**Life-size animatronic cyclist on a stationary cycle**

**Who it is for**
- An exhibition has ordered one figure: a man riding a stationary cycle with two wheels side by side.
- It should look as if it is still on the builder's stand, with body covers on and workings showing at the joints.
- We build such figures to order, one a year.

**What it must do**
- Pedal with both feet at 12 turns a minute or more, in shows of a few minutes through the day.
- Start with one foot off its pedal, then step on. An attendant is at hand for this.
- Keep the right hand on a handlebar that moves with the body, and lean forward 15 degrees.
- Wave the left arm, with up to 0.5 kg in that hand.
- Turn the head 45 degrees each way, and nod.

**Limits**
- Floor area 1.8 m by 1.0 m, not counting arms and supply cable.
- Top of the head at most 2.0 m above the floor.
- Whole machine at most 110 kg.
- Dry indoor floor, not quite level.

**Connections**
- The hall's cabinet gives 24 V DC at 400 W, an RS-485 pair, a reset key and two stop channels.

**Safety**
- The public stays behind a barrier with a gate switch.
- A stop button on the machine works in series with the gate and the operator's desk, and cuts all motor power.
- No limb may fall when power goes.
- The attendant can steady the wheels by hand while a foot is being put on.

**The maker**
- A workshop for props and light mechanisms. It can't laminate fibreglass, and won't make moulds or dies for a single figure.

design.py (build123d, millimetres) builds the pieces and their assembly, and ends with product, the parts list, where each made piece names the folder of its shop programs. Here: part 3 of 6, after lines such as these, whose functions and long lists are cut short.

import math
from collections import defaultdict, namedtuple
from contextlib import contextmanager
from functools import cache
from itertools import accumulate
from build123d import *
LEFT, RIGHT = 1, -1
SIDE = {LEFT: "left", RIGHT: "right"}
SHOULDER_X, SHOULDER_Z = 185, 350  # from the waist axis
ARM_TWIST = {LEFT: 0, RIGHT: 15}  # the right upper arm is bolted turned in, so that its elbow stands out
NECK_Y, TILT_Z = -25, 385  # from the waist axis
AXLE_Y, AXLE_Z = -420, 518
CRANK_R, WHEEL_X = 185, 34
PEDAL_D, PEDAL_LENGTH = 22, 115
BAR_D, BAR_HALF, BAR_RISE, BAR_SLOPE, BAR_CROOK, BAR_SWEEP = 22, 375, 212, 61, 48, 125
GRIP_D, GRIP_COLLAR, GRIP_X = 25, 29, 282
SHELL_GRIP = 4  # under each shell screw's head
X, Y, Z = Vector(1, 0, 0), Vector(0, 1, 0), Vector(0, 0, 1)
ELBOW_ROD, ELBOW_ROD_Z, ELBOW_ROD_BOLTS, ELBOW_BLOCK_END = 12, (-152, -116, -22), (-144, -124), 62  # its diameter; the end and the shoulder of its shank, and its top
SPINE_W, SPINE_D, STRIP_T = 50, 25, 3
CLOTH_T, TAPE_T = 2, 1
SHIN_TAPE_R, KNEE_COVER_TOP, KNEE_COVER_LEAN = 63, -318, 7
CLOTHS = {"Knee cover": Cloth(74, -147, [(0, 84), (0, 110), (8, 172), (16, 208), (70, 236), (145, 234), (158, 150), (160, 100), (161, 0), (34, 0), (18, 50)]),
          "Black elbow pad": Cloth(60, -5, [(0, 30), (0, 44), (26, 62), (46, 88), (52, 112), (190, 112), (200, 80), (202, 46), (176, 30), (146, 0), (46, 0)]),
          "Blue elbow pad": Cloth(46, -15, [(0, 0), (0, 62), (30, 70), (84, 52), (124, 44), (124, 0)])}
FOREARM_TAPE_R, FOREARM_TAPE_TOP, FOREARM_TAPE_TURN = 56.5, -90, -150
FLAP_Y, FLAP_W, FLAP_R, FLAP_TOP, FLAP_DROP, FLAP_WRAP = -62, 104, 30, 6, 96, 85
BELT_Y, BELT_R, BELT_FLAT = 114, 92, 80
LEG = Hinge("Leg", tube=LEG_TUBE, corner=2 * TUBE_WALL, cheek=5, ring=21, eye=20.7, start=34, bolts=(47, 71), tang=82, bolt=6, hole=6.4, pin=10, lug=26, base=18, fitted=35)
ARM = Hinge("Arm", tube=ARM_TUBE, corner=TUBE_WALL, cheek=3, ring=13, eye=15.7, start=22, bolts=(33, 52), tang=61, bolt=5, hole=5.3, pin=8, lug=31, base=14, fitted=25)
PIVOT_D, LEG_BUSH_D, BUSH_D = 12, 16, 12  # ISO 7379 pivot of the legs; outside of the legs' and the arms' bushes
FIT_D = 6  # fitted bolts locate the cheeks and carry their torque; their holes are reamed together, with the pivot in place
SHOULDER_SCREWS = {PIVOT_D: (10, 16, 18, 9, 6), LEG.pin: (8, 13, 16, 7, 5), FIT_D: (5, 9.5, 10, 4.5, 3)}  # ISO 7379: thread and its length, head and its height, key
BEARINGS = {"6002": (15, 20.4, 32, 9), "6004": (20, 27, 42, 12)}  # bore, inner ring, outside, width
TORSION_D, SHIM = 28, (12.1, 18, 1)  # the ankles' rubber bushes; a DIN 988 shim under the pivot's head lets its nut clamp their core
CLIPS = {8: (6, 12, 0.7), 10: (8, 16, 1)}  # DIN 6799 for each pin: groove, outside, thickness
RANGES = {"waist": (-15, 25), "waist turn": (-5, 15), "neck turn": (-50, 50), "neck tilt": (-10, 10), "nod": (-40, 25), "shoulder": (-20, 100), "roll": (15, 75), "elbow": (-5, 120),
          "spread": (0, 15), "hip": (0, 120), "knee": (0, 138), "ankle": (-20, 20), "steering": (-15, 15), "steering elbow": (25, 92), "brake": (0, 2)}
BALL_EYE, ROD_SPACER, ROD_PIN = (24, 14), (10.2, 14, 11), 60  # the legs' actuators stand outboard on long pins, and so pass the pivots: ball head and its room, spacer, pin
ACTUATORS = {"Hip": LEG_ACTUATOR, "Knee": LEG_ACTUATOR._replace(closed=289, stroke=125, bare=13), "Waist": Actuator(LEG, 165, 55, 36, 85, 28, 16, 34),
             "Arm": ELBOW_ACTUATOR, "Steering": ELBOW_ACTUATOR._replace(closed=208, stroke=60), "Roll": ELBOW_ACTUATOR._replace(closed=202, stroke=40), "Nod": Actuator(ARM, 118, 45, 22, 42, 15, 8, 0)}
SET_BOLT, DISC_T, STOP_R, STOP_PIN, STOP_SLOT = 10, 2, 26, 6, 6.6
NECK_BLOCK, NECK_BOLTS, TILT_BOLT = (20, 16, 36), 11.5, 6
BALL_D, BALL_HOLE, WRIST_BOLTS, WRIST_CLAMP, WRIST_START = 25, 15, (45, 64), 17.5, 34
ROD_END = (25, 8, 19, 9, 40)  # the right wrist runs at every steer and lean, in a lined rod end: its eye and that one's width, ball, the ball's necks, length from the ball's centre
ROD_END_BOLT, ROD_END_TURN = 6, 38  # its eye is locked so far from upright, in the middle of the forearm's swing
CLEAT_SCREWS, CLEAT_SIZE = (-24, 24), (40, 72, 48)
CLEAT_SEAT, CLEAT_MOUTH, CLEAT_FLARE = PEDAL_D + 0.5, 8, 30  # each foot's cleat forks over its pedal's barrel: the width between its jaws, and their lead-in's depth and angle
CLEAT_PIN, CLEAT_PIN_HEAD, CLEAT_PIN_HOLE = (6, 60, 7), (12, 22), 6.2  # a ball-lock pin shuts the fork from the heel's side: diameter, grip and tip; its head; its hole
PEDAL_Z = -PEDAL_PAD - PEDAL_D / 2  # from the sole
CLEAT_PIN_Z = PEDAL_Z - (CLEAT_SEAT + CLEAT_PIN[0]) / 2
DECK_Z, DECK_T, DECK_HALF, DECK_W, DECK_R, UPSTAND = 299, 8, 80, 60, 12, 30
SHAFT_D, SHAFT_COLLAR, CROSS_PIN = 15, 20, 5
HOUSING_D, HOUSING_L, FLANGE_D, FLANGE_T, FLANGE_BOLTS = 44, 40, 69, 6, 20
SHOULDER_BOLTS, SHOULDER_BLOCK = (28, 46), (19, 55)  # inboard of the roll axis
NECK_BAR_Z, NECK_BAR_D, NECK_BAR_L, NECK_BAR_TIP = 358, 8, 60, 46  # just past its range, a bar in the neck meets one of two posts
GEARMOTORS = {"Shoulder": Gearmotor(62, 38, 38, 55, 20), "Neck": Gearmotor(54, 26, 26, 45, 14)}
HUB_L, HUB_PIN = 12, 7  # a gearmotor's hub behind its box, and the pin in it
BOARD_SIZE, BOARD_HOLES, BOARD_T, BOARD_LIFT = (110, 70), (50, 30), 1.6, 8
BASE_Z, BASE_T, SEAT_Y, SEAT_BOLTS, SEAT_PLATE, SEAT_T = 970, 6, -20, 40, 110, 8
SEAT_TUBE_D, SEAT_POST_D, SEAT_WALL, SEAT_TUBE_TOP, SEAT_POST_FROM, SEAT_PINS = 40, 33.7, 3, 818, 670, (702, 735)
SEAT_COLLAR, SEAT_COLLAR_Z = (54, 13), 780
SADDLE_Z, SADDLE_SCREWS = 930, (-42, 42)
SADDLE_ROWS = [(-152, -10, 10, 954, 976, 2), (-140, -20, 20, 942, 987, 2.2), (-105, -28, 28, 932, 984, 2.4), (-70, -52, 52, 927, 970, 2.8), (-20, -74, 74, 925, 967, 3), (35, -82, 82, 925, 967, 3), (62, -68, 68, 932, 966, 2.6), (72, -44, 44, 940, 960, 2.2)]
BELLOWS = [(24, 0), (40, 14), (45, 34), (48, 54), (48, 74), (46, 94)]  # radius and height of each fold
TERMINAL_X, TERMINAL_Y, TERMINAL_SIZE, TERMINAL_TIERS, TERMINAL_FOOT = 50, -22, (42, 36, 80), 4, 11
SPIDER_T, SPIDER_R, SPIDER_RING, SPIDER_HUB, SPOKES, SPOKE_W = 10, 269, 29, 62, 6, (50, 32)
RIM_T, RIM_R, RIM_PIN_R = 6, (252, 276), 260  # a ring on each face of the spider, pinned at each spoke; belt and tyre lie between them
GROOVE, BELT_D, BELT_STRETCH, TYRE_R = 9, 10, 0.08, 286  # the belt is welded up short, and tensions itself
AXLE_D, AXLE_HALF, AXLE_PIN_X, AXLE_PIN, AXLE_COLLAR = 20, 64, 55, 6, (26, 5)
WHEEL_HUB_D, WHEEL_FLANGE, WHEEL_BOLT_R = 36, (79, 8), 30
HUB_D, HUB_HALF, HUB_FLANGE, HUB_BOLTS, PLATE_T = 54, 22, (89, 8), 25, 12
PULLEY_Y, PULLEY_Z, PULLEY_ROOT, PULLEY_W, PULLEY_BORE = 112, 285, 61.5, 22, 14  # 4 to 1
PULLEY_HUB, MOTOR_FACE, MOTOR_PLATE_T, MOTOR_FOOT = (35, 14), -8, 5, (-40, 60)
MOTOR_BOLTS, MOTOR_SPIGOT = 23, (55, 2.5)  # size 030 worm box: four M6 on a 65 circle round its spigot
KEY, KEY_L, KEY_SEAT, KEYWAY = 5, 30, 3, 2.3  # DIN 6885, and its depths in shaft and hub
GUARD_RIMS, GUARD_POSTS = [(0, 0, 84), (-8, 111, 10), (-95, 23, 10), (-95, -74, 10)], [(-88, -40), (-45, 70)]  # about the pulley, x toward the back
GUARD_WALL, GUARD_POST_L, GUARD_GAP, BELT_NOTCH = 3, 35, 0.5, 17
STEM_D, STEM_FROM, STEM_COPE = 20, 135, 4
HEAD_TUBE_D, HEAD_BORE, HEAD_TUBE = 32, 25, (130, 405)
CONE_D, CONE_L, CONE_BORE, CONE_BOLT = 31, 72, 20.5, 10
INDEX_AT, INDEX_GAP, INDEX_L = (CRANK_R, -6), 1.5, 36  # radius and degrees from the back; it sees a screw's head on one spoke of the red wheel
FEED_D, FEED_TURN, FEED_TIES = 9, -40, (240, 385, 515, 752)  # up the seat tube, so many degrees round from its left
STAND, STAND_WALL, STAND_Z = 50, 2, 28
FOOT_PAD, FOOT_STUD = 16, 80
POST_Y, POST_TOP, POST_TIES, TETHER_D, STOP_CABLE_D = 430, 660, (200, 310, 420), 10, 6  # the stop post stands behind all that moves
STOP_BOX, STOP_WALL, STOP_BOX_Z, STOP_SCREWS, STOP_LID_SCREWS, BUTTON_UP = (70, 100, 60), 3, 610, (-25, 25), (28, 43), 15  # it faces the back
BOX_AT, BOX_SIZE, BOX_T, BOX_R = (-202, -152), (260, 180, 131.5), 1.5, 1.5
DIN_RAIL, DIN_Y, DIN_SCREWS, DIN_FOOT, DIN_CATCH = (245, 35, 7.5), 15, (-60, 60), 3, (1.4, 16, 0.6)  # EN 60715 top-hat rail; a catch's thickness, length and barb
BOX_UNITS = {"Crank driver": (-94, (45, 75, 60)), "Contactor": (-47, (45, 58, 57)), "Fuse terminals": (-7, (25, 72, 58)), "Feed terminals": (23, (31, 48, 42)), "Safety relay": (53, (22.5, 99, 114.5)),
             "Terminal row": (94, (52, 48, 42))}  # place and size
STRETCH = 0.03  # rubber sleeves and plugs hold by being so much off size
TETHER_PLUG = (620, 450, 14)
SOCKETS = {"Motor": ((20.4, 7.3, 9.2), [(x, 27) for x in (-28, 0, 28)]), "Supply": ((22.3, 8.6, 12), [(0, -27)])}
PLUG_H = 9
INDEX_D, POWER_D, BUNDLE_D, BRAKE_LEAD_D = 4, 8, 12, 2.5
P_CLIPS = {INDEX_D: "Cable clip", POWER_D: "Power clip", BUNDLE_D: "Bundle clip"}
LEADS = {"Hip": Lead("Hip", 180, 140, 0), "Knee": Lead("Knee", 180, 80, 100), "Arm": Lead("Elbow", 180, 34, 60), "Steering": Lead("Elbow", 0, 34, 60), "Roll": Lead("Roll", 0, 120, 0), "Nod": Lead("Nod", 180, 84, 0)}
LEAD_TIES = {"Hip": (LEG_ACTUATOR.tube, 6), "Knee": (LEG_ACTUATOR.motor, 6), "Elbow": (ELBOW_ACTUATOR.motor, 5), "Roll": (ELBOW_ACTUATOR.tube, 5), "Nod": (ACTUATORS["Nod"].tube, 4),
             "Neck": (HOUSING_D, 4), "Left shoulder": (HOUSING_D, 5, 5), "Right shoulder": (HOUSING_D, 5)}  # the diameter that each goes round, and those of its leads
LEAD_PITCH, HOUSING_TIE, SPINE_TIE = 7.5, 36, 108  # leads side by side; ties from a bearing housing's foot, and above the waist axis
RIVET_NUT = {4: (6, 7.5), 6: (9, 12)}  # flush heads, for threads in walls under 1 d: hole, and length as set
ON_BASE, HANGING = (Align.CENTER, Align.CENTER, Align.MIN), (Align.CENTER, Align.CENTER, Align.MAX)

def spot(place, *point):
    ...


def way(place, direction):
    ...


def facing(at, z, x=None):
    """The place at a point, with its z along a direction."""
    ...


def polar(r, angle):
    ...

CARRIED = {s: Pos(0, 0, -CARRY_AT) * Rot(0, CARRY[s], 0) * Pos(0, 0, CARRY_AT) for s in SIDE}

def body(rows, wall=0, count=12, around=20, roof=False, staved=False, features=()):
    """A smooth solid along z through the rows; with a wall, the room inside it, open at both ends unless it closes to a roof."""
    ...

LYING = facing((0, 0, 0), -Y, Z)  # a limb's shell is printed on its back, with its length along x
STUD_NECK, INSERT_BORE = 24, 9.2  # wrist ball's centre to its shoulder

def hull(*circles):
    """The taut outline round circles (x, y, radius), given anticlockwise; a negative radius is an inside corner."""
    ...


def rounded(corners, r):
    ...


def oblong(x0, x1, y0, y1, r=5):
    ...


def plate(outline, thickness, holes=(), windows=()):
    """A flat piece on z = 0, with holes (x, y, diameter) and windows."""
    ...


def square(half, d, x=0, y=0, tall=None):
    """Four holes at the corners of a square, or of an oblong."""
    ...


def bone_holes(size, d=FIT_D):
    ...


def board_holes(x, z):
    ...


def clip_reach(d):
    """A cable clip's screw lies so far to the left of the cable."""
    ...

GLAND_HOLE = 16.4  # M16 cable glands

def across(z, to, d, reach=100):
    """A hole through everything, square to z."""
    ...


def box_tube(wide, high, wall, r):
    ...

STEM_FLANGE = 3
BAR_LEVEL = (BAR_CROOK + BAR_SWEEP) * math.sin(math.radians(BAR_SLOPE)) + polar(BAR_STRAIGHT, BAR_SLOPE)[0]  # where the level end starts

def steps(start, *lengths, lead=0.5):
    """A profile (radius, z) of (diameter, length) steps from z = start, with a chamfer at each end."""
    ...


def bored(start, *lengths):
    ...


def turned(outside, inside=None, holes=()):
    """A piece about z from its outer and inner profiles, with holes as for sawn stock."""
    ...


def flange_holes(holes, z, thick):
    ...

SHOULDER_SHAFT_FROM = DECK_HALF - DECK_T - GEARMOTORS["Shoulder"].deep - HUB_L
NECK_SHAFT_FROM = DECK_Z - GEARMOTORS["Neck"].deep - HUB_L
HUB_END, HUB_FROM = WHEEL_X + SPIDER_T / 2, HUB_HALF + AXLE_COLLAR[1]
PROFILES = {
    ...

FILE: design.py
    "pulley": ([*steps(-PULLEY_W / 2, (2 * (PULLEY_ROOT + GROOVE), 2))[:2], (PULLEY_ROOT + GROOVE, -GROOVE), (PULLEY_ROOT + 1.5, -1.5), (PULLEY_ROOT + 1.5, 1.5), (PULLEY_ROOT + GROOVE, GROOVE),
                *steps(GROOVE, (2 * (PULLEY_ROOT + GROOVE), PULLEY_W / 2 - GROOVE), PULLEY_HUB)[2:]], bored(-PULLEY_W / 2, (PULLEY_BORE, PULLEY_W + PULLEY_HUB[1]))),
}
SHOULDER_EYE_FLAT = ARM.eye / 2 + 0.01
PULLEY_SCREW = PULLEY_W / 2 + 6
SHOULDER_PIN_X, NECK_PIN_Z = SHOULDER_SHAFT_FROM + HUB_L - HUB_PIN + 1, NECK_SHAFT_FROM + HUB_L - HUB_PIN + 1


@cache
def make_bearing_housing():
    return turned(*PROFILES["bearing housing"], flange_holes(square(FLANGE_BOLTS, 5.5), 0, FLANGE_T))


@cache
def make_hub_housing():
    return turned(*PROFILES["hub housing"], flange_holes(square(HUB_BOLTS, 6.6), PLATE_T / 2, HUB_FLANGE[1]))


@cache
def make_wheel_hub():
    return turned(*PROFILES["wheel hub"], flange_holes([(*polar(WHEEL_BOLT_R, a), 6.6) for a in range(45, 360, 90)], HUB_END, WHEEL_FLANGE[1]) + [across(AXLE_PIN_X, Y, AXLE_PIN)])


@cache
def make_axle():
    return turned(*PROFILES["axle"], [across(s * AXLE_PIN_X, Y, AXLE_PIN) for s in SIDE])


@cache
def make_shoulder_shaft():
    return turned(*PROFILES["shoulder shaft"], [across(SHOULDER_PIN_X, Y, CROSS_PIN), *[across(SHOULDER_X - at, Y, FIT_D) for at in SHOULDER_BOLTS]])


@cache
def make_shaft_collar():
    return turned(*PROFILES["shaft collar"], [across(SHOULDER_PIN_X, Y, CROSS_PIN)])


def neck_step():
    """The height of the ledge that the neck block's corners meet at the ends of the tilt."""
    wide, _, high = NECK_BLOCK
    down, out = polar(1, RANGES["neck tilt"][1])
    return TILT_Z - high / 2 * down - wide / 2 * out


@cache
def make_neck_shaft():
    with BuildPart() as shaft:
        add(turned(*PROFILES["neck shaft"], [across(NECK_PIN_Z, Y, CROSS_PIN), across(TILT_Z, Y, TILT_BOLT), across(NECK_BAR_Z, Y, NECK_BAR_D)]))
        with Locations((0, 0, neck_step())):
            Box(40, 20, 50, align=(Align.CENTER, Align.MAX, Align.MIN), mode=Mode.SUBTRACT)
    return shaft.part


@cache
def make_shoulder_eye():
    """Its shank is round, and is cross-drilled at the arm's twist."""
    bolts = Y.rotate(Axis.Z, ARM_TWIST[RIGHT])
    with BuildPart() as block:
        add(turned(*PROFILES["shoulder eye"], [across(0, Y, BUSH_D), *[across(-at, bolts, ARM.hole) for at in ARM.bolts]]))
        Box(40, 2 * SHOULDER_EYE_FLAT, 200, mode=Mode.INTERSECT)
    return block.part


@cache
def make_elbow_rod():
    block = CARRIED[LEFT].inverse()
    return turned(*PROFILES["elbow rod"], [(spot(block, -30, 0, -at), way(block, X), FIT_D, 60) for at in ARM.bolts] + [across(z, Y, ARM.hole) for z in ELBOW_ROD_BOLTS])


@cache
def make_bearing_spacer():
    return turned(*PROFILES["bearing spacer"])


@cache
def make_hub_spacer():
    return turned(*PROFILES["hub spacer"])


@cache
def make_axle_ring():
    """On the right, it does what the axle's collar does on the left."""
    return turned(*PROFILES["axle ring"])


@cache
def make_arm_pin():
    return turned(*PROFILES["arm pin"])


@cache
def make_leg_pin():
    return turned(*PROFILES["leg pin"])


@cache
def make_pedal_boss():
    return turned(*PROFILES["pedal boss"])


CONE_FLAT, CONE_FLAT_FROM = 12.5, 2 * CONE_BOLT + 2


@cache
def make_stem_cone():
    """Four flats run out into its tip; the screw in its front takes up the play on the stem."""
    with BuildPart() as cone:
        add(turned(*PROFILES["stem cone"], [across(CONE_BOLT, X, 6.4), (Z * CONE_BOLT, -Y, 6, 30)]))
        with Locations((0, 0, CONE_FLAT_FROM)):
            with PolarLocations(CONE_FLAT, 4):
                Box(10, 40, CONE_L, align=(Align.MIN, Align.CENTER, Align.MIN), mode=Mode.SUBTRACT)
    return cone.part


@cache
def make_stem_lug():
    return turned(*PROFILES["stem lug"])


@cache
def make_head_lug():
    return turned(*PROFILES["head lug"])


@cache
def make_pulley():
    """Its set screw bears on the key. A driver reaches the motor's screws through its four holes."""
    with BuildPart() as pulley:
        add(turned(*PROFILES["pulley"], [(Z * PULLEY_SCREW, X, 6, 30), *flange_holes(square(MOTOR_BOLTS, 12), -PULLEY_W / 2, PULLEY_W)]))
        Box(PULLEY_BORE / 2 + KEYWAY, KEY, 100, align=(Align.MIN, Align.CENTER, Align.CENTER), mode=Mode.SUBTRACT)
    return pulley.part


# ---------------------------------------------------------------- printed fittings, cloth, board

@cache
def make_saddle():
    top = BASE_Z - SEAT_T
    with BuildPart() as saddle:
        add(body([(at, x0, x1, -z1, -z0, n) for at, x0, x1, z0, z1, n in SADDLE_ROWS], count=24, around=16).moved(Rot(-90, 0, 0)))
        split(bisect_by=Plane.XY.offset(SADDLE_Z), keep=Keep.TOP)
        with Locations((0, SEAT_Y + 44, top)):
            Box(200, 200, 40, align=ON_BASE, mode=Mode.SUBTRACT)
        with Locations((0, SEAT_Y, top)):
            Cylinder(SEAT_POST_D / 2 + 6, 80, mode=Mode.SUBTRACT)
            with GridLocations(2 * SEAT_BOLTS, 2 * SEAT_BOLTS, 2, 2):
                Cylinder(5, 10, mode=Mode.SUBTRACT)
            with Locations(*[(0, y) for y in SADDLE_SCREWS]):
                Cylinder(2.8, 80, mode=Mode.SUBTRACT)
                with Locations((0, 0, -18)):
                    Cylinder(5, 30, align=HANGING, mode=Mode.SUBTRACT)
    return saddle.part


def belt_runs():
    """About the pulley, x toward the back: where each run of the belt leaves it, and toward how many degrees."""
    line = Vector(AXLE_Y - PULLEY_Y, AXLE_Z - PULLEY_Z)
    middle, spread = math.degrees(math.atan2(line.Y, line.X)), math.degrees(math.asin((BELT_ON_WHEEL - BELT_ON_PULLEY) / line.length))
    return [(polar(BELT_ON_PULLEY, middle + s * (spread + 90)), middle + s * spread) for s in SIDE]


BELT_RISE = BELT_D / 2 * math.sqrt(2)  # of its middle over the root of the pulley's 90 degree groove
BELT_ON_WHEEL, BELT_ON_PULLEY = SPIDER_R + BELT_D / 2, PULLEY_ROOT + BELT_RISE


def belt_track():
    """About the axle, with x toward the back."""
    return hull((0, 0, BELT_ON_WHEEL), (PULLEY_Y - AXLE_Y, PULLEY_Z - AXLE_Z, BELT_ON_PULLEY)).wire()


@cache
def make_pulley_guard():
    """A tub over the pulley and its nip, under the motor plate's face z = 0, with a notch for each run of the belt."""
    with BuildPart() as guard:
        with BuildSketch(Plane.XY.offset(-GUARD_GAP)):
            add(hull(*GUARD_RIMS))
        extrude(amount=GUARD_GAP - GUARD_POST_L - SHELL_GRIP)
        with BuildSketch():
            add(hull(*[(x, y, r - GUARD_WALL) for x, y, r in GUARD_RIMS]))
        extrude(amount=-GUARD_POST_L, mode=Mode.SUBTRACT)
        for at, heading in belt_runs():
            with Locations(Pos(*at) * Rot(0, 0, heading)):
                Box(120, BELT_NOTCH, WHEEL_X + MOTOR_FACE - MOTOR_PLATE_T + BELT_NOTCH / 2, align=(Align.MIN, Align.CENTER, Align.MAX), mode=Mode.SUBTRACT)
        with Locations(*GUARD_POSTS):
            Cylinder(2.3, 200, mode=Mode.SUBTRACT)
    return guard.part


CLEAT_GRIP = 12  # from the sole to the screws' heads
CLEAT_PIN_AT = facing((0, CLEAT_SIZE[1] / 2, CLEAT_PIN_Z), Y, X)
CLEAT_PIN_DEPTH = sum(CLEAT_PIN[1:]) + 2.5  # its hole is blind, with room for the drill's point


@cache
def make_pedal_cleat():
    """It rides on the pedal's barrel, and a pin through both jaws shuts it underneath. The pin's balls spring out in the front screw's counterbore."""
    wide, long, high = CLEAT_SIZE
    mouth = CLEAT_SEAT + 2 * CLEAT_MOUTH * math.tan(math.radians(CLEAT_FLARE))
    with BuildPart() as cleat:
        with BuildSketch(Plane.XZ):
            with Locations((0, -high / 2)):
                Rectangle(wide, high)
            fillet(vertices().group_by(Axis.Y)[0], wide * 0.4)
            fillet(vertices().group_by(Axis.Y)[-1], 8)
        extrude(amount=long / 2, both=True)
        fillet(cleat.edges().filter_by(Plane.XZ), 4)
        with BuildSketch(Plane.YZ):
            SlotCenterPoint((0, -high), (0, PEDAL_Z), CLEAT_SEAT)
            with Locations((0, -high)):
                Trapezoid(mouth, CLEAT_MOUTH, 90 - CLEAT_FLARE, align=(Align.CENTER, Align.MIN))
        extrude(amount=wide, both=True, mode=Mode.SUBTRACT)
        with Locations(*[(0, y, -CLEAT_GRIP) for y in CLEAT_SCREWS]):
            Cylinder(2.8, 2 * high, mode=Mode.SUBTRACT)
            Cylinder(4.8, high, align=HANGING, mode=Mode.SUBTRACT)
        with Locations(CLEAT_PIN_AT):
            Cylinder(CLEAT_PIN_HOLE / 2, CLEAT_PIN_DEPTH, align=HANGING, mode=Mode.SUBTRACT)
        chamfer(cleat.faces().sort_by(Axis.Y)[-1].inner_wires()[0].edges(), 0.5)
    return cleat.part


def wrap(r, arc, high, thick=CLOTH_T):
    """Cloth round a limb: from z = 0 down, from the +x direction on, its inside at r."""
    with BuildPart() as cloth:
        with BuildSketch(Plane.XZ):
            with Locations((r, 0)):
                Rectangle(thick, high, align=(Align.MIN, Align.MAX))
        revolve(revolution_arc=arc)
    return cloth.part


WRAPS = {"shin tape": (SHIN_TAPE_R, 30, 7), "forearm tape": (FOREARM_TAPE_R, 20, 40)}  # radius, degrees round, height


def pattern(name):
    return rounded(CLOTHS[name].corners, 3).face()


@cache
def make_cloth(name):
    """Its pattern, rolled round the z axis from the +x direction on, and hanging from z = 0."""
    r, flat = CLOTHS[name].r, pattern(name)
    turn = lambda u: math.degrees(u / (r + CLOTH_T / 2))
    rolled = lambda at: Wire([Edge.make_spline([Vector(*polar(at, turn(p.X)), -p.Y) for p in (edge @ (k / 12) for k in range(13))], parameters=list(range(13))) for edge in flat.outer_wire().order_edges()])
    size = flat.bounding_box().max
    blank = wrap(r, turn(size.X) + 10, size.Y + 10).moved(Pos(0, 0, 5) * Rot(0, 0, -5))
    return min(blank.solid().split(Shell.make_loft([rolled(r - 2), rolled(r + CLOTH_T + 2)], ruled=True), Keep.ALL), key=lambda s: s.bounding_box().diagonal)


@cache
def make_shin_tape():
    return wrap(*WRAPS["shin tape"], TAPE_T)


@cache
def make_forearm_tape():
    return wrap(*WRAPS["forearm tape"], TAPE_T)


@cache
def make_knee_flap():
    """It hangs before the right shin, and its top is rolled back over the knee."""
    with BuildPart() as cloth:
        with BuildSketch(Plane.YZ):
            with BuildLine():
                for r in (FLAP_R, FLAP_R + CLOTH_T):
                    Line((FLAP_Y + FLAP_R - r, -FLAP_DROP), (FLAP_Y + FLAP_R - r, FLAP_TOP))
                    CenterArc((FLAP_Y + FLAP_R, FLAP_TOP), r, 180, -FLAP_WRAP)
                Line((FLAP_Y, -FLAP_DROP), (FLAP_Y - CLOTH_T, -FLAP_DROP))
                Line(*[Vector(FLAP_Y + FLAP_R, FLAP_TOP) + polar(r, 180 - FLAP_WRAP) for r in (FLAP_R, FLAP_R + CLOTH_T)])
            make_face()
        extrude(amount=FLAP_W / 2, both=True)
    return cloth.part


BELT_FROM, BELT_TO, BELT_WRAP = 50, 200, 90


@cache
def make_waist_panel():
    """Flat across the small of the back, and rolled forward round each side."""
    with BuildPart() as cloth:
        with BuildSketch(Plane.XY.offset(BELT_FROM)):
            with Locations((0, BELT_Y - BELT_R - 50)):
                RectangleRounded(2 * (BELT_FLAT + BELT_R + CLOTH_T), 2 * (BELT_R + CLOTH_T + 50), BELT_R + CLOTH_T)
                RectangleRounded(2 * (BELT_FLAT + BELT_R), 2 * (BELT_R + 50), BELT_R, mode=Mode.SUBTRACT)
            with Locations((0, BELT_Y - BELT_R)):
                Rectangle(500, 300, align=(Align.CENTER, Align.MAX), mode=Mode.SUBTRACT)
        extrude(amount=BELT_TO - BELT_FROM)
    return cloth.part


TAIL_EDGE = ((-316, 920), (-288, 759))  # the taped edge of the loose panel at the right hip


@cache
def make_hip_flap():
    with BuildSketch() as outline:
        with BuildLine():
            ThreePointArc((-178, 1078), (-262, 1020), TAIL_EDGE[0])
            Line(*TAIL_EDGE)
            ThreePointArc(TAIL_EDGE[1], (-232, 830), (-140, 882))
            Polyline((-140, 882), (-92, 970), (-92, 1078), (-178, 1078))
        make_face()
        fillet(outline.vertices(), 3)
    return plate(outline.sketch, CLOTH_T)


@cache
def make_hip_tape():
    (x0, z0), (x1, z1) = TAIL_EDGE
    return plate(rounded([(x0 + 1, z0 - 1), (x1, z1 + 3), (x1 + 17, z1 + 30), (x0 + 20, z0 + 8)], 3), TAPE_T)


@cache
def make_knee_tape():
    return plate(oblong(-FLAP_W / 2, FLAP_W / 2, -FLAP_DROP, 42 - FLAP_DROP, 1), TAPE_T)


@cache
def make_thigh_panel():
    """x toward the front, from the left hip axis."""
    return plate(rounded([(-70, -205), (14, -215), (22, -60), (-5, 22), (-62, 5)], 10), CLOTH_T)


@cache
def make_driver_board():
    x, y = BOARD_SIZE[0] / 2, BOARD_SIZE[1] / 2
    return plate(oblong(-x, x, -y, y, 2), BOARD_T, square(BOARD_HOLES[0], 3.2, tall=BOARD_HOLES[1]))


# ---------------------------------------------------------------- bought parts

HEXAGON = {3: 5.5, 4: 7, 5: 8, 6: 10, 8: 13, 10: 16, 16: 24}  # across flats
CAP_HEAD = {3: (5.5, 2.5), 4: (7, 3), 5: (8.5, 4), 6: (10, 5), 8: (13, 6), 10: (16, 8)}  # across, and its key
LOCK_NUT = {3: (2.4, 4), 5: (4.7, 6.2), 6: (5.2, 7), 8: (6.8, 9.2), 10: (8.4, 11.4)}  # hexagon, overall
THIN_NUT = {8: 4, 10: 5}  # ISO 4035
PITCH = {3: 0.5, 4: 0.7, 5: 0.8, 6: 1, 8: 1.25, 10: 1.5}


def hexagon(flats, z0, z1):
    return Solid.extrude(Face(Wire.make_polygon([(*polar(flats / math.sqrt(3), a), z0) for a in range(0, 360, 60)])), Z * (z1 - z0))


@cache
def make_cap_screw(d, long):
    head, key = CAP_HEAD[d]
    with BuildPart() as screw:
        add(turned(steps(-long, (d, long), (head, d), lead=0.4)))
        add(hexagon(key, d * 0.45, d), mode=Mode.SUBTRACT)
    return screw.part


@cache
def make_setting_bolt():
    """ISO 4017, threaded to its head."""
    with BuildPart() as screw:
        add(turned(steps(-50, (SET_BOLT, 51), lead=0.4)))
        add(hexagon(HEXAGON[SET_BOLT], 0, 6.4))
    return screw.part


@cache
def make_thin_nut(d):
    with BuildPart() as nut:
        add(hexagon(HEXAGON[d], 0, THIN_NUT[d]))
        Cylinder(d / 2, THIN_NUT[d], align=ON_BASE, mode=Mode.SUBTRACT)
    return nut.part


@cache
def make_rivet_nut(d):
    """Under z = 0; the bulge behind the wall is left off"""
    outside, long = RIVET_NUT[d]
    return turned(steps(-long, (outside, long), lead=0), steps(-long, (d, long), lead=0))


@cache
def make_cable_clip(d):
    """On a face z = 0, round a cable along x; its screw lies toward +y."""
    r = d / 2
    with BuildPart() as clip:
        with BuildSketch(Plane.YZ):
            with Locations((0, r + 1)):
                Circle(r + 1)
            Rectangle(clip_reach(d) + 6, 2, align=(Align.MIN, Align.MIN))
            with Locations((0, r + 1)):
                Circle(r, mode=Mode.SUBTRACT)
        extrude(amount=6, both=True)
        with Locations((0, clip_reach(d))):
            Cylinder(2.65, 10, mode=Mode.SUBTRACT)
    return clip.part


FEED_X, TETHER_X, STOP_CABLE_Y = ((tube + d) / 2 + 0.1 for tube, d in ((SEAT_TUBE_D, FEED_D), (LEG.tube, TETHER_D), (LEG.tube, STOP_CABLE_D)))


def tie(head, *circles):
    """A cable tie drawn tight round circles (x, y, radius), with its head at a point."""
    with BuildPart() as band:
        with BuildSketch():
            add(hull(*[(x, y, r + 1.3) for x, y, r in circles]))
            with Locations(head):
                Rectangle(6, 7)
            add(hull(*circles), mode=Mode.SUBTRACT)
        extrude(amount=2.4, both=True)
    return band.part


@cache
def make_cable_tie():
    """Round the seat tube and the feed beside it."""
    return tie((-SEAT_TUBE_D / 2 - 3, 0), (0, 0, SEAT_TUBE_D / 2), (FEED_X, 0, FEED_D / 2))


@cache
def make_post_tie():
    """Round the stop post, the tether on its left and the stop button's cable behind it."""
    a, r = LEG.tube / 2 - LEG.corner, LEG.corner
    return tie((-LEG.tube / 2 - 3, 0), (-a, a, r), (-a, -a, r), (a, -a, r), (TETHER_X, 0, TETHER_D / 2), (a, a, r), (0, STOP_CABLE_Y, STOP_CABLE_D / 2))


SPINE_LEADS = {s: (s * (SPINE_W / 2 + 2), SPINE_D / 2 + 1.5) for s in SIDE}


@cache
def make_spine_tie():
    """Round the spine, and a supply cable at each of its back corners."""
    x, y, r = SPINE_W / 2 - 4, SPINE_D / 2 - 4, 4
    return tie((0, -SPINE_D / 2 - 3.5), (-x, -y, r), (x, -y, r), *[(*SPINE_LEADS[s], POWER_D / 2) for s in SIDE])


def tied_leads(name):
    """The circles of the leads under a tie; the first lies toward +x."""
    r, leads = LEAD_TIES[name][0] / 2, LEAD_TIES[name][1:]
    return [(*polar(r + d / 2 + 0.1, math.degrees(k * LEAD_PITCH / (r + 2))), d / 2) for k, d in enumerate(leads)]


@cache
def make_lead_tie(name):
    r = LEAD_TIES[name][0] / 2
    return tie((-r - 3, 0), (0, 0, r), *tied_leads(name))


@cache
def make_button_screw():
    with BuildPart() as screw:
        add(turned([(1.6, -10), (2, -9.6), (2, 0), (3.8, 0), (3.8, 0.4), (3, 1.4), (1.6, 2.2)]))
        add(hexagon(2.5, 0.8, 3), mode=Mode.SUBTRACT)
    return screw.part


@cache
def make_tapping_screw():
    with BuildPart() as screw:
        add(turned([(0.5, -13), (1.75, -11), (1.75, 0), (3.3, 0), (3.3, 1.7), (2.2, 2.9)]))
        with Locations((0, 0, 2.6)):
            Box(3.6, 0.8, 3, mode=Mode.SUBTRACT)
            Box(0.8, 3.6, 3, mode=Mode.SUBTRACT)
    return screw.part


SET_SCREW_L = 8


@cache
def make_set_screw():
    with BuildPart() as screw:
        add(turned(steps(-SET_SCREW_L, (6, SET_SCREW_L))))
        add(hexagon(3, -3, 1), mode=Mode.SUBTRACT)
    return screw.part


@cache
def make_shoulder_screw(d, long):
    thread_d, thread_l, head, high, key = SHOULDER_SCREWS[d]
    with BuildPart() as screw:
        add(turned(steps(-long - thread_l, (thread_d, thread_l), (d - 0.03, long), (head, high))))
        add(hexagon(key, high * 0.45, high), mode=Mode.SUBTRACT)
    return screw.part


@cache
def make_lock_nut(d):
    low, high = LOCK_NUT[d]
    with BuildPart() as nut:
        add(hexagon(HEXAGON[d], 0, low))
        Cylinder(HEXAGON[d] * 0.47, high, align=ON_BASE)
        Cylinder(d / 2, high, align=ON_BASE, mode=Mode.SUBTRACT)
    return nut.part


@cache
def make_gland_nut():
    with BuildPart() as nut:
        add(hexagon(20, 0, 4))
        Cylinder(8, 4, align=ON_BASE, mode=Mode.SUBTRACT)
    return nut.part


@cache
def make_ring(bore, outside, long):
    """A washer, disc, insert or sleeve on z = 0."""
    return turned(steps(0, (outside, long), lead=0), steps(0, (bore, long), lead=0))


@cache
def make_insert(d, long):
    return turned(steps(-long, (d + 1, long), lead=0), steps(-long, (d, long), lead=0))


@cache
def make_rod(d, z0, z1):
    """A dowel, spring pin or threaded rod."""
    return turned(steps(z0, (d, z1 - z0), lead=0.4))


@cache
def make_clip(pin):
    groove, outside, thick = CLIPS[pin]
    with BuildPart() as clip:
        with BuildSketch():
            Circle(outside / 2)
            Circle(groove / 2, mode=Mode.SUBTRACT)
            Rectangle(outside, groove * 0.88, align=(Align.MIN, Align.CENTER), mode=Mode.SUBTRACT)
        extrude(amount=thick)
    return clip.part


@cache
def make_inner_ring(bearing):
    bore, inner, _, wide = BEARINGS[bearing]
    return make_ring(bore, inner, wide)


@cache
def make_outer_ring(bearing):
    """With its balls and seals, which stand back from the faces."""
    _, inner, outside, wide = BEARINGS[bearing]
    land = outside - (outside - inner) * 0.45
    return turned(steps(0, (outside, wide), lead=0), steps(0, (land, 0.3), (inner + 0.1, wide - 0.6), (land, 0.3), lead=0))


BUSHES = {"Arm bush": (ARM.pin, BUSH_D, 6, 16, 2), "Leg bush": (PIVOT_D + 0.02, LEG_BUSH_D, 8, 22, 2),  # bore, outside, length, flange
          "Pedal bush": (PIVOT_D + 0.03, PEDAL_D - 4, 16, PEDAL_D, 2), "Stem bush": (STEM_D + 0.08, HEAD_BORE, 25, HEAD_TUBE_D, STEM_FLANGE)}


@cache
def make_bush(name):
    """Its flange stands on z = 0."""
    bore, outside, long, flange, thick = BUSHES[name]
    return turned(steps(-long, (outside, long), (flange, thick), lead=0.3), steps(-long, (bore, long + thick), lead=0))


@cache
def make_torsion_sleeve():
    long = LEG.tube - 0.4
    return turned(steps(-long / 2, (TORSION_D, long)), steps(-long / 2, (17.05, long), lead=0))


@cache
def make_torsion_core():
    return turned(steps(-LEG.tube / 2, (17, LEG.tube), lead=0), steps(-LEG.tube / 2, (PIVOT_D, LEG.tube), lead=0))


@cache
def make_cleat_pin():
    """Its head bears on z = 0, with the release button on top; the two locking balls at the end of its grip aren't drawn"""
    d, grip, tip = CLEAT_PIN
    return turned(steps(-grip - tip, (d - 0.05, grip + tip), CLEAT_PIN_HEAD, (d, 5)))


@cache
def make_stand_off(d, long):
    """Hexagon, with a stud below z = 0 and a tapped hole in its top."""
    with BuildPart() as post:
        add(hexagon(HEXAGON[d], 0, long))
        Cylinder(d / 2, STUD[d], align=HANGING)
        with Locations((0, 0, long)):
            Cylinder(d / 2, min(long - 2, 9), align=HANGING, mode=Mode.SUBTRACT)
    return post.part


STUD = {3: 3, 4: 6, 6: 8}


@cache
def make_box_post():
    long = BOX_SIZE[2] - BOX_T
    with BuildPart() as post:
        add(hexagon(HEXAGON[4], 0, long))
        with Locations((0, 0, 0), (0, 0, long)):
            Cylinder(2, 24, mode=Mode.SUBTRACT)
    return post.part


@cache
def make_ball_stud():
    with BuildPart() as stud:
        Sphere(BALL_D / 2)
        Cylinder(4, STUD_NECK + 12, align=HANGING)
        add(hexagon(13, -STUD_NECK, 4 - STUD_NECK))
    return stud.part


@cache
def make_rod_end():
    """Its eye lies about x, and its shank points to -z."""
    eye_d, wide, ball, _, long = ROD_END
    with BuildPart() as housing:
        Cylinder(eye_d / 2, wide, rotation=(0, 90, 0))
        chamfer(housing.edges().filter_by(GeomType.CIRCLE), 1.5)
        add(turned(steps(-long, (8, long - eye_d / 2 + 2))))
        Sphere(ball / 2 + 0.02, rotation=(0, 90, 0), mode=Mode.SUBTRACT)
    return housing.part


@cache
def make_rod_end_ball():
    """About its bolt, z; with its necks it is as wide as the bone."""
    _, _, ball, neck, _ = ROD_END
    with BuildPart() as inner:
        Sphere(ball / 2)
        Cylinder(neck / 2, ARM.tube)
        Cylinder(ROD_END_BOLT / 2 + 0.02, ARM.tube, mode=Mode.SUBTRACT)
    return inner.part


def actuator_eye(a):
    """The boss round an actuator's pin, which lies along x; on the legs it is a ball head."""
    if a.bare:
        return Solid.make_sphere(BALL_EYE[0] / 2).intersect(Solid.make_box(BALL_EYE[1] - 0.6, 40, 40, Plane((0.3 - BALL_EYE[1] / 2, -20, -20))))
    return Solid.make_cylinder(a.size.pin, a.size.tube - 0.6, Plane((0.3 - a.size.tube / 2, 0, 0), z_dir=X))


def travel_room(kind):
    """From the tail pin: where the rod's inner end stands when closed, and the nose."""
    a = ACTUATORS[kind]
    nose = a.closed - a.size.pin - 5 - a.bare
    return nose - a.stroke - 10, nose


@cache
def make_actuator(kind):
    """From its tail pin up along z: motor and gearing, then the tube round the screw."""
    a = ACTUATORS[kind]
    (floor, nose), start = travel_room(kind), a.size.pin + 8
    with BuildPart() as case:
        add(actuator_eye(a))
        Cylinder(a.rod / 2 if a.bare else a.size.pin - 1, start + 1, align=ON_BASE)
        if a.beside:
            with BuildSketch(Plane.XY.offset(start)):
                add(hull((0, 0, a.tube / 2 + 3), (0, a.beside, a.motor / 2 + 1)))
            extrude(amount=28)
            with Locations((0, a.beside, start + 28)):
                Cylinder(a.motor / 2, a.long, align=ON_BASE)
            add(turned(steps(start + 1, (a.tube, nose - start - 1), lead=1)))
        else:
            add(turned(steps(start, (a.motor, a.long), (a.tube, nose - start - a.long), lead=1)))
        if kind in LEADS and LEADS[kind].outlet:
            with Locations(Rot(0, 0, LEADS[kind].toward) * Pos(0, 0, LEADS[kind].outlet)):
                Box(a.motor / 2 + 8, 10, 14, align=(Align.MIN, Align.CENTER, Align.MIN))  # the lead's outlet
        add(turned(steps(floor, (a.rod + 3.1, a.stroke + 5), (a.rod + 0.1, 6), lead=0)), mode=Mode.SUBTRACT)
        Cylinder((a.size.pin + 0.1) / 2, 40, rotation=(0, 90, 0), mode=Mode.SUBTRACT)
    return case.part


@cache
def make_actuator_rod(kind):
    """From its eye down along z to the nut that runs on the screw."""
    a = ACTUATORS[kind]
    long = a.closed - travel_room(kind)[0]
    with BuildPart() as rod:
        add(actuator_eye(a))
        add(turned(steps(-long, (a.rod + 3, 5), (a.rod, long - 5), lead=0)))
        Cylinder((a.size.pin + 0.1) / 2, 40, rotation=(0, 90, 0), mode=Mode.SUBTRACT)
    return rod.part


@cache
def make_gearmotor(kind):
    """A worm gearmotor under its mounting face z = 0, with the motor toward +x."""
    g = GEARMOTORS[kind]
    with BuildPart() as case:
        Box(g.box, g.box, g.deep, align=HANGING)
        fillet(case.edges().filter_by(Axis.Z), 6)
        with Locations(facing((g.box / 2 - 6, -g.off, -g.deep / 2), X)):
            Cylinder(g.motor / 2 - 0.5, g.long + 6, align=ON_BASE)
        Cylinder(SHAFT_COLLAR / 2 + 0.05, 100, mode=Mode.SUBTRACT)
        with GridLocations(2 * FLANGE_BOLTS, 2 * FLANGE_BOLTS, 2, 2):
            Cylinder(2.5, 13, align=HANGING, mode=Mode.SUBTRACT)
    return case.part


@cache
def make_gearmotor_hub(kind):
    """The hollow output, which reaches through the deck to the bearing."""
    long = GEARMOTORS[kind].deep + HUB_L
    return turned(steps(-long, (SHAFT_COLLAR, long + DECK_T)), steps(-long, (SHAFT_D, long + DECK_T), lead=0), [across(HUB_L - HUB_PIN + 1 - long, Y, CROSS_PIN)])


@cache
def make_crank_motor():
    """Size 030 worm box under its mounting face z = 0, with the motor toward +x."""
    with BuildPart() as case:
        with Locations((0, 8, 0)):
            Box(80, 97, 58, align=HANGING)
        fillet(case.edges().filter_by(Axis.Z), 8)
        with Locations(facing((40, 30, -34), X)):
            add(turned(steps(-6, (50, 14), (63, 125), lead=2)))
        add(make_ring(PULLEY_HUB[0] + 12, *MOTOR_SPIGOT))
        Cylinder(PULLEY_BORE / 2 + 0.05, 50, align=HANGING, mode=Mode.SUBTRACT)
        with GridLocations(2 * MOTOR_BOLTS, 2 * MOTOR_BOLTS, 2, 2):
            Cylinder(3, 14, align=HANGING, mode=Mode.SUBTRACT)
    return case.part


KEY_AT = Plane((PULLEY_BORE / 2 - KEY_SEAT, 0, 4 + KEY_L / 2), x_dir=Z, z_dir=X).location  # on the motor's shaft


@cache
def make_motor_key():
    with BuildPart() as key:
        with BuildSketch():
            SlotOverall(KEY_L, KEY)
        extrude(amount=KEY)
    return key.part


@cache
def make_crank_motor_shaft():
    with BuildPart() as shaft:
        add(turned(steps(-50, (PULLEY_BORE - 0.01, 88))))
        add(make_motor_key().moved(KEY_AT), mode=Mode.SUBTRACT)
    return shaft.part


@cache
def make_belt():
    track = belt_track()
    with BuildPart() as belt:
        with BuildSketch(Plane(track @ 0, z_dir=track % 0)):
            Circle(BELT_D / 2)
        sweep(path=track)
    return belt.part


@cache
def make_tyre():
    top, half = RIM_R[1], SPIDER_T / 2 + RIM_T
    side = [(top + 4, half), (top, half), (top, SPIDER_T / 2), (SPIDER_R, SPIDER_T / 2)]
    with BuildPart() as tyre:
        with BuildSketch(Plane.XZ):
            with BuildLine():
                Polyline(*side, *[(r, -z) for r, z in side[::-1]])
                ThreePointArc((top + 4, -half), (TYRE_R, 0), side[0])
            make_face()
        revolve()
    return tyre.part

@cache
def make_bellows():
    high, neck = SADDLE_Z - SEAT_TUBE_TOP, SEAT_POST_D * (1 - STRETCH) / 2
    folds = [p for r, z in BELLOWS[1:] for p in ((r - 11, z - 8), (r, z - 1), (r, z + 3))]
    outside = [BELLOWS[0], *folds, (36, high - 6), (36, high)]
    return turned(outside, [(neck, 0), (neck, 6), *[(r - 3, z) for r, z in outside[2:]]])


@cache
def make_grip():
    long = BAR_HALF - BAR_LEVEL - 1
    return turned(steps(0, (GRIP_COLLAR, 14), (GRIP_D, long - 14), lead=1), steps(0, (BAR_D * (1 - STRETCH), long), lead=0))


@cache
def make_bar_plug(d, thick):
    return turned(steps(-18, ((BAR_D - 4) * (1 + STRETCH), 18), (d, thick), lead=1.5))


@cache
def make_tube_plug(tube, wall):
    with BuildPart() as plug:
        with BuildSketch():
            RectangleRounded(tube, tube, 2 * wall)
        extrude(amount=3)
        with BuildSketch():
            add(box_tube(tube - 2 * wall, tube - 2 * wall, wall - 0.5, wall))
        extrude(amount=-12)
    return plug.part


@cache
def make_stand_foot():
    pad = FOOT_PAD - STAND_Z
    return turned([(24, -STAND_Z), (25, 1 - STAND_Z), (25, pad - 7), (12, pad), (5, pad), (5, pad + FOOT_STUD)])


@cache
def make_terminal_block():
    wide, deep, high = TERMINAL_SIZE
    tier = high / TERMINAL_TIERS
    with BuildPart() as block:
        Box(wide - 10, deep - 10, high, align=ON_BASE)
        with Locations(*[(0, 0, k * tier) for k in range(TERMINAL_TIERS)]):
            Box(wide, deep, tier - 7, align=ON_BASE)
        Box(2, deep, high, align=ON_BASE)  # partition between the two poles of each tier
        Cylinder(3.3, high, align=ON_BASE, mode=Mode.SUBTRACT)
        with Locations((0, 0, TERMINAL_FOOT)):
            Cylinder(6, high, align=ON_BASE, mode=Mode.SUBTRACT)
    return block.part


INDEX_FACE = WHEEL_X - SPIDER_T / 2 - 6 - INDEX_GAP


@cache
def make_index_sensor():
    """With its lock nut; the cable leaves sideways from its tail."""
    with BuildPart() as sensor:
        add(turned(steps(INDEX_FACE - INDEX_L, (8, INDEX_L))))
        add(hexagon(13, PLATE_T / 2, PLATE_T / 2 + 4))
    return sensor.part


@cache
def make_din_rail():
    long, wide, high = DIN_RAIL
    half = [(12.5, 1), (12.5, high), (wide / 2, high), (wide / 2, high - 1), (13.5, high - 1), (13.5, 0)]
    with BuildPart() as rail:
        with BuildSketch(Plane.YZ):
            Polygon(*[(-y, z) for y, z in half], *half[::-1], align=None)
        extrude(amount=long / 2, both=True)
        with Locations(*[(x, 0) for x in DIN_SCREWS]):
            Cylinder(2.3, 4, mode=Mode.SUBTRACT)
    return rail.part


@cache
def make_box_unit(name):
    """It stands on the rail's top, z = 0, and two catches in its foot snap under the rail's flanges."""
    (wide, long, high), edge, (thick, arm, barb) = BOX_UNITS[name][1], DIN_RAIL[1] / 2, DIN_CATCH
    with BuildPart() as unit:
        with Locations((0, 0, -DIN_FOOT)):
            Box(wide, long, high + DIN_FOOT, align=ON_BASE)
        chamfer(unit.edges().filter_by(Axis.X).group_by(Axis.Z)[-1], 8)
        Box(wide, DIN_RAIL[1], DIN_FOOT, align=HANGING, mode=Mode.SUBTRACT)
        with Locations(*[(0, s * (edge + thick * k), -DIN_FOOT) for s in SIDE for k in (-0.5, 1.5)]):
            Box(wide, thick, arm, align=ON_BASE, mode=Mode.SUBTRACT)
        with BuildSketch(Plane.YZ):
            Polygon((edge, -1.1), (edge - barb, -1.1), (edge, -DIN_FOOT), align=None)
            mirror(about=Plane.YZ)
        extrude(amount=wide / 2, both=True)
    return unit.part


STOP_LID_HOLES = square(STOP_LID_SCREWS[0], 4, tall=STOP_LID_SCREWS[1])
STOP_GLAND = facing((0, -STOP_BOX[1] / 2, STOP_BOX[2] / 2), -Y)


@cache
def make_stop_box():
    """Its back lies on z = 0, with y up."""
    wide, high, deep = STOP_BOX
    with BuildPart() as box:
        with BuildSketch():
            RectangleRounded(wide, high, 5)
        extrude(amount=deep)
        with BuildSketch(Plane.XY.offset(STOP_WALL)):
            Rectangle(wide - 2 * STOP_WALL, high - 2 * STOP_WALL)
            with Locations(*[(x, y) for x, y, _ in STOP_LID_HOLES]):
                RectangleRounded(11, 11, 3, mode=Mode.SUBTRACT)
        extrude(amount=deep, mode=Mode.SUBTRACT)
        with Locations(*[(x, y, deep) for x, y, _ in STOP_LID_HOLES]):
            Cylinder(2, 11, align=HANGING, mode=Mode.SUBTRACT)
        with Locations(*[(0, y) for y in STOP_SCREWS]):
            Cylinder(2.3, 4 * STOP_WALL, mode=Mode.SUBTRACT)
        with Locations(STOP_GLAND):
            Cylinder(GLAND_HOLE / 2, 4 * STOP_WALL, mode=Mode.SUBTRACT)
    return box.part


@cache
def make_stop_lid():
    wide, high, _ = STOP_BOX
    return plate(oblong(-wide / 2, wide / 2, -high / 2, high / 2), STOP_WALL, [(x, y, 4.6) for x, y, _ in STOP_LID_HOLES] + [(0, BUTTON_UP, 22.4)])  # IEC 60947-5-1, 22 mm


@cache
def make_stop_button():
    return turned([(11, -14), (11, 0), (15, 0), (15, 10), (9, 12), (9, 18), (20, 18), (20, 25), (12, 31)])


@cache
def make_contact_block():
    """Its collar grips the button's neck and draws it onto the lid."""
    with BuildPart() as block:
        Box(30, 40, 44, align=HANGING)
        Cylinder(11, 13, align=HANGING, mode=Mode.SUBTRACT)
    return block.part


@cache
def make_gland():
    with BuildPart() as gland:
        add(turned(steps(-8, (16, 8), (15.2, 7), (21.2, 18), lead=1)))
        add(hexagon(19, 0, 3.5))
        Cylinder(5, 60, mode=Mode.SUBTRACT)
    return gland.part


@cache
def make_socket(kind):
    wide, deep, high = SOCKETS[kind][0]
    with BuildPart() as socket:
        Box(wide, deep, high, align=ON_BASE)
        with Locations((0, 0, 2.5)):
            Box(wide - 1.6, deep - 1.6, high, align=ON_BASE, mode=Mode.SUBTRACT)
    return socket.part


@cache
def make_plug(kind):
    wide, deep, high = SOCKETS[kind][0]
    with BuildPart() as plug:
        Box(wide - 0.6, deep + 3.8, PLUG_H, align=ON_BASE)
        chamfer(plug.edges().filter_by(Axis.X).group_by(Axis.Z)[-1], 1.5)
        Box(wide - 1.6, deep - 1.6, high - 2.7, align=HANGING)
        if kind == "Motor":
            with Locations((0, deep / 2 + 1.1, PLUG_H - 2)):
                Box(8, 1.6, 11, align=ON_BASE)  # tab for the tie that relieves the wires
        else:
            with Locations((0, 0, PLUG_H - 0.4)):
                Box(8, deep / 2 + 11, 1.6, align=(Align.CENTER, Align.MAX, Align.MIN))  # the same, over a cable that leaves sideways
    return plug.part


@cache
def make_tether_plug():
    """Its cable leaves at z = 0."""
    r = TETHER_PLUG[2]
    return turned([(r - 4, -85), (r - 4, -70), (r, -70), (r, -26), (7, -8), (7, 0)])


@cache
def make_locking_lever():
    """Its hub bears on z = 0, with its stud below and its handle toward +x."""
    handle = hull((0, 24, 5), (40, 38, 3))
    with BuildPart() as lever:
        add(turned([(2.5, -12), (3, -11.5), (3, 0), (5.5, 0), (5.5, 10), (7, 11), (7, 30), (5, 33)]))
        with BuildSketch(Plane.XZ):
            add(handle)
        extrude(amount=4, both=True)
    return lever.part


@cache
def make_seat_collar():
    """Slit toward +y, where its screw draws two ears together."""
    outside, high = SEAT_COLLAR
    with BuildPart() as collar:
        add(turned(steps(0, SEAT_COLLAR, lead=1.5), steps(0, (SEAT_TUBE_D, high), lead=0)))
        with Locations(facing((0, outside / 2 + 1, high / 2), X)):
            Cylinder(high / 2 - 0.5, 24)
            Box(2 * high, 2 * high, 3, mode=Mode.SUBTRACT)
            Cylinder(3, 24)
    return collar.part


# ---------------------------------------------------------------- putting it together

PLACES, BODIES, STEPS = defaultdict(list), defaultdict(list), [[]]
JOINS, JOINTS, LOOPS, STOPS, DRIVES, COUPLES, BENDS = [], [], [], [], [], [], []
SAGITTAL = facing((0, 0, 0), -X, -Y)  # a plate that stands fore and aft: x forward, y up
FRONTAL = facing((0, 0, 0), -Y, X)  # a plate that faces front: x to the left, y up
PROFILE = facing((0, 0, 0), X, Y)  # a plate of the cycle: x back, y up
OVER, HALF_TURN = Rot(180, 0, 0), Rot(0, 0, 180)


def numbers(vector):
    return [round(v, 11) for v in vector]


def fit(piece, link, place, come=Z, travel=40, join=None, **how):
    """Puts the next copy of a piece on a link, coming from a direction in its own axes; with come None, in the step before."""
    PLACES[piece].append(place)
    copy = f"{piece}-{len(PLACES[piece])}"
    BODIES[link].append(copy)
    if come is None:
        STEPS[-1][-1]["put"].append(copy)
    else:
        STEPS[-1].append({"put": [copy], **(how or {"from": numbers(way(place, come)), "travel": travel})})
    if join:
        JOINS.extend([copy, other, join[0]] for other in join[1:])
    return copy


@contextmanager
def aside(name, come, travel):
    """What is fitted within is built on the bench, and then put in place as one."""
    STEPS.append([])
    yield
    built = STEPS.pop()
    STEPS[-1] += [{"group": name, "steps": built}, {"put": ["@" + name], "from": numbers(come), "travel": travel}]


def screw(link, place, d, long):
    """Those in tapped holes are set with medium thread lock, which isn't listed"""
    return fit(f"Screw M{d}x{long}", link, place, Z, long + 2)


def nut(link, place, d, washer=False, **how):
    if washer:
        fit(f"Washer M{d}", link, place, Z, 22, **how)
    return fit(f"Lock nut M{d}", link, place * Pos(0, 0, WASHERS[d][2] if washer else 0), Z, 20, **how)


WASHERS = {6: (6.4, 12, 1.6), 8: (8.4, 16, 1.6), 10: (10.5, 20, 2)}  # ISO 7089


def bolt(link, middle, grip, d, long, washers=False, **how):
    """A screw and its lock nut, through a grip that lies about the middle."""
    if washers:
        fit(f"Washer M{d}", link, middle * Pos(0, 0, grip / 2), Z, 10)
    screw(link, middle * Pos(0, 0, grip / 2 + (WASHERS[d][2] if washers else 0)), d, long)
    nut(link, middle * Pos(0, 0, -grip / 2) * OVER, d, washers, **how)


def cross_bolts(link, frame, holes, size, cheeks=True):
    grip = size.tube + 2 * size.cheek * cheeks
    for x, y, _ in holes:
        bolt(link, frame * Pos(x, y), grip, size.bolt, 5 * math.ceil((grip + size.bolt + 3) / 5))


def fitted_bolts(link, frame, holes, size):
    """Shoulder screws through two cheeks and what lies between them. The shoulder must end inside the far cheek for the nut to clamp, so one as long as the grip gets a washer under its head."""
    grip = size.tube + 2 * size.cheek
    packing = WASHERS[FIT_D][2] * (size.fitted >= grip)
    for x, y, _ in holes:
        if packing:
            fit(f"Washer M{FIT_D}", link, frame * Pos(x, y, grip / 2), Z, 10)
        fit(f"{size.name} fitted bolt", link, frame * Pos(x, y, grip / 2 + packing), Z, grip + 11)
        nut(link, frame * Pos(x, y, -grip / 2) * OVER, SHOULDER_SCREWS[FIT_D][0])


def pair(piece, link, frame, size, join=None):
    """Two plates, one on each side of a bone."""
    return [fit(piece, link, frame * Pos(0, 0, z), come, 15, join) for z, come in ((size.tube / 2, Z), (-size.tube / 2 - size.cheek, -Z))]


def pin(link, frame, size, clip_from=0):
    """A headed pin through two plates, and its E-clip."""
    grip, name = size.tube + 2 * size.cheek, size.name
    fit(f"{name} pin", link, frame * Pos(0, 0, grip / 2), Z, grip + 6)
    fit(f"{name} clip", link, frame * Pos(0, 0, -grip / 2 - 0.25 - CLIPS[size.pin][2]) * Rot(0, 0, clip_from + 180), -X, 14)


def rod_pin(link, eye, below=None):
    """A shoulder screw through a ball head, whose z points outboard, its spacer and the two plates; the nut can't pinch the head. In the pelvis, the nut is brought up from below."""
    fit("Rod spacer", link, eye * Pos(0, 0, -BALL_EYE[1] / 2 - ROD_SPACER[2]), -X, 25)
    fit("Rod pin", link, eye * Pos(0, 0, BALL_EYE[1] / 2), Z, ROD_PIN + 15)
    inboard = eye * Pos(0, 0, BALL_EYE[1] / 2 - ROD_PIN) * OVER
    nut(link, inboard, 8, washer=True, **({"path": [numbers(way(inboard, Z) * 22), numbers(below * 260)]} if below else {}))


def bearings(size, middle, length, housing, spacer, fixed, turning):
    """One is pressed into each end of a housing that lies about the middle, with the spacer between them. Gives the inner rings."""
    rings = []
    for end in (middle, middle * OVER):
        if rings:
            fit(spacer, turning, end, Z, length)
        seat = end * Pos(0, 0, length / 2 - BEARINGS[size][3])
        fit(f"Bearing {size} outer", fixed, seat, Z, 20, ("press", housing))
        rings.append(fit(f"Bearing {size} inner", turning, seat, None))
    return rings


def leg_eye(frame, link):
    """The eye, in its bone, with a flanged bush in each face."""
    block = fit("Leg eye", link, frame, Y, 55)
    for face in (frame, frame * OVER):
        fit("Leg bush", link, face * Pos(0, 0, LEG.eye / 2), Z, 12, ("press", block))
    cross_bolts(link, frame, bone_holes(LEG), LEG, cheeks=False)


def arm_eye(frame, link, twist=0):
    block = fit("Shoulder eye", link, frame * Rot(-90, 0, 0), Z, 45) if twist else fit("Arm eye", link, frame, Y, 45)
    for face in (frame, frame * OVER):
        fit("Arm bush", link, face * Pos(0, 0, ARM.eye / 2), Z, 10, ("press", block))
    cross_bolts(link, frame * Rot(0, twist, 0), bone_holes(ARM), ARM, cheeks=False)


def pivot(link, frame, shim=False):
    """Its shoulder is as long as the fork is wide, so that the nut can't pinch the bushes."""
    grip = LEG.tube + 2 * LEG.cheek
    if shim:
        fit("Pivot shim", link, frame * Pos(0, 0, grip / 2), Z, 10)
    fit("Pivot screw", link, frame * Pos(0, 0, grip / 2 + SHIM[2] * shim), Z, grip + 18)
    nut(link, frame * Pos(0, 0, -grip / 2) * OVER, 10, washer=True)


def hinge(name, on, moves, place, axis, limits=None, pose=0, **more):
    JOINTS.append({"name": name, "type": "hinge", "on": on, "moves": moves, "at": numbers(place.position), "axis": numbers(way(place, axis)),
                   **({"range": [round(a - pose, 2) for a in RANGES[limits]]} if limits else {}), **{key: value for key, value in more.items() if value}})


def stops(*copies):
    """The last joint's range ends where these meet."""
    STOPS.extend({"joint": JOINTS[-1]["name"], "at": at, "between": list(copies)} for at in JOINTS[-1]["range"])


def drive(joint, by, rated, peak, speed, brake=False):
    """An actuator's peak is its full force on the shortest lever that the joint comes to, and its speed is that under its running load."""
    DRIVES.append({"joint": joint, "by": by, "rated": rated, "peak": peak, "speed": speed, "brake": brake})


ACTUATOR_PLACES, TIE_PLACES = {}, {}


def lead_tie(name, link, place, case):
    TIE_PLACES[name, link] = place
    fit(f"{name} tie", link, place, join=("tie", case), in_place="tied")


def cable_clips(face, clips):
    """P-clips on a plate's face z = 0."""
    for x, y, heading, d in clips:
        at = face * Pos(x, y) * Rot(0, 0, heading)
        fit(P_CLIPS[d], "frame", at, Z, 15)
        screw("frame", at * Pos(0, clip_reach(d), 2), 5, 10)


def actuator(joint, kind, carrier, tail, lever, ear, rating, clip_from=0, brake=False):
    """Pins a screw actuator's tail between its lugs; its eye lies at the ear of the lever."""
    a, line = ACTUATORS[kind], ear.position - tail.position
    case_link, rod_link, out = f"{joint} actuator", f"{joint} rod", line.length - ACTUATORS[kind].closed
    place = ACTUATOR_PLACES[joint] = facing(tail.position, line, way(tail, Z))
    parts = [fit(f"{kind} actuator", case_link, place, way(place.inverse() * tail, X), 45), fit(f"{kind} actuator rod", rod_link, place * Pos(0, 0, line.length), None)]
    if a.bare:
        rod_pin(carrier, tail)
    else:
        pin(carrier, tail, a.size, clip_from)
    if lead := LEADS.get(kind):
        lead_tie(lead.tie, case_link, place * Pos(0, 0, lead.tied) * Rot(0, 0, lead.toward), parts[0])
    hinge(f"{joint} tail", carrier, case_link, tail, Z)
    JOINTS.append({"name": f"{joint} stroke", "type": "slide", "on": case_link, "moves": rod_link, "at": numbers(ear.position), "axis": numbers(line.normalized()), "range": [round(-out, 2), round(a.stroke - out, 2)]})
    LOOPS.append({"between": [rod_link, lever], "at": numbers(ear.position), "axis": numbers(way(ear, Z))})
    drive(joint, parts, *rating, brake)


def rivet_nut(link, place, d, wall):
    fit(f"Rivet nut M{d}", link, place, Z, RIVET_NUT[d][1] + 2, ("crimp", wall))  # upset behind the wall


def stand_offs(link, frame, posts, wall=None):
    """In rivet nuts, if they stand on a thin wall."""
    for at, to, long in posts:
        if wall:
            rivet_nut(link, frame * facing(at, to), 4, wall)
        fit(f"Stand-off M4x{long}", link, frame * facing(at, to), Z, 10)


def shell_screws(link, frame, posts):
    for at, to, long in posts:
        fit("Shell screw", link, frame * facing(at + to * (long + SHELL_GRIP), to), Z, 30)


def limb_shell(piece, link, frame, posts, wall, long, come=-Z, eased=0):
    """It is slid on over an end of its bone, wide end first; it may have to be eased back over an actuator's eye."""
    stand_offs(link, frame, posts, wall)
    fit(piece, link, frame * LYING, path=[numbers(way(frame, move)) for move in (come * 80, come * 10 + Y * eased, come * (long - 50))])
    shell_screws(link, frame, posts)


def panel(piece, link, frame, posts, wall=None):
    stand_offs(link, frame, posts, wall)
    shell = fit(piece, link, frame, posts[0][1], 130)
    shell_screws(link, frame, posts)
    return shell


BOARD_LEADS = []  # for each board, where its three motor cables and its supply leave


def board(link, place):
    """On four spacers, from a plate's face at z = 0."""
    corners = [place * Pos(x, y) for x, y, _ in board_holes(0, 0)]
    for at in corners:
        fit("Board spacer", link, at, Z, 8)
    top = place * Pos(0, 0, BOARD_LIFT + BOARD_T)
    sockets = [(kind, top * Pos(x, y), size[2]) for kind, (size, places) in SOCKETS.items() for x, y in places]
    with aside(f"board {len(BOARD_LEADS) + 1}", way(place, Z), 30):
        card = fit("Driver board", link, place * Pos(0, 0, BOARD_LIFT))
        copies = [fit(f"{kind} socket", link, at, Z, 15, ("solder", card)) for kind, at, _ in sockets]
    for at in corners:
        screw(link, at * Pos(0, 0, BOARD_LIFT + BOARD_T), 3, 6)
    for (kind, at, high), socket in zip(sockets, copies):
        fit(f"{kind} plug", link, at * Pos(0, 0, high), Z, 15, ("press", socket))  # held by its latch
    BOARD_LEADS.append([(link, at * Pos(0, 0, high) * (Pos(0, 0, PLUG_H) if kind == "Motor" else facing((0, -SOCKETS[kind][0][1] / 2, PLUG_H / 2), -Y))) for kind, at, high in sockets])


def along_x(x, y, z):
    return facing((x, y, z), X, Y)


def along_y(x, y, z):
    return facing((x, y, z), Y, -X)
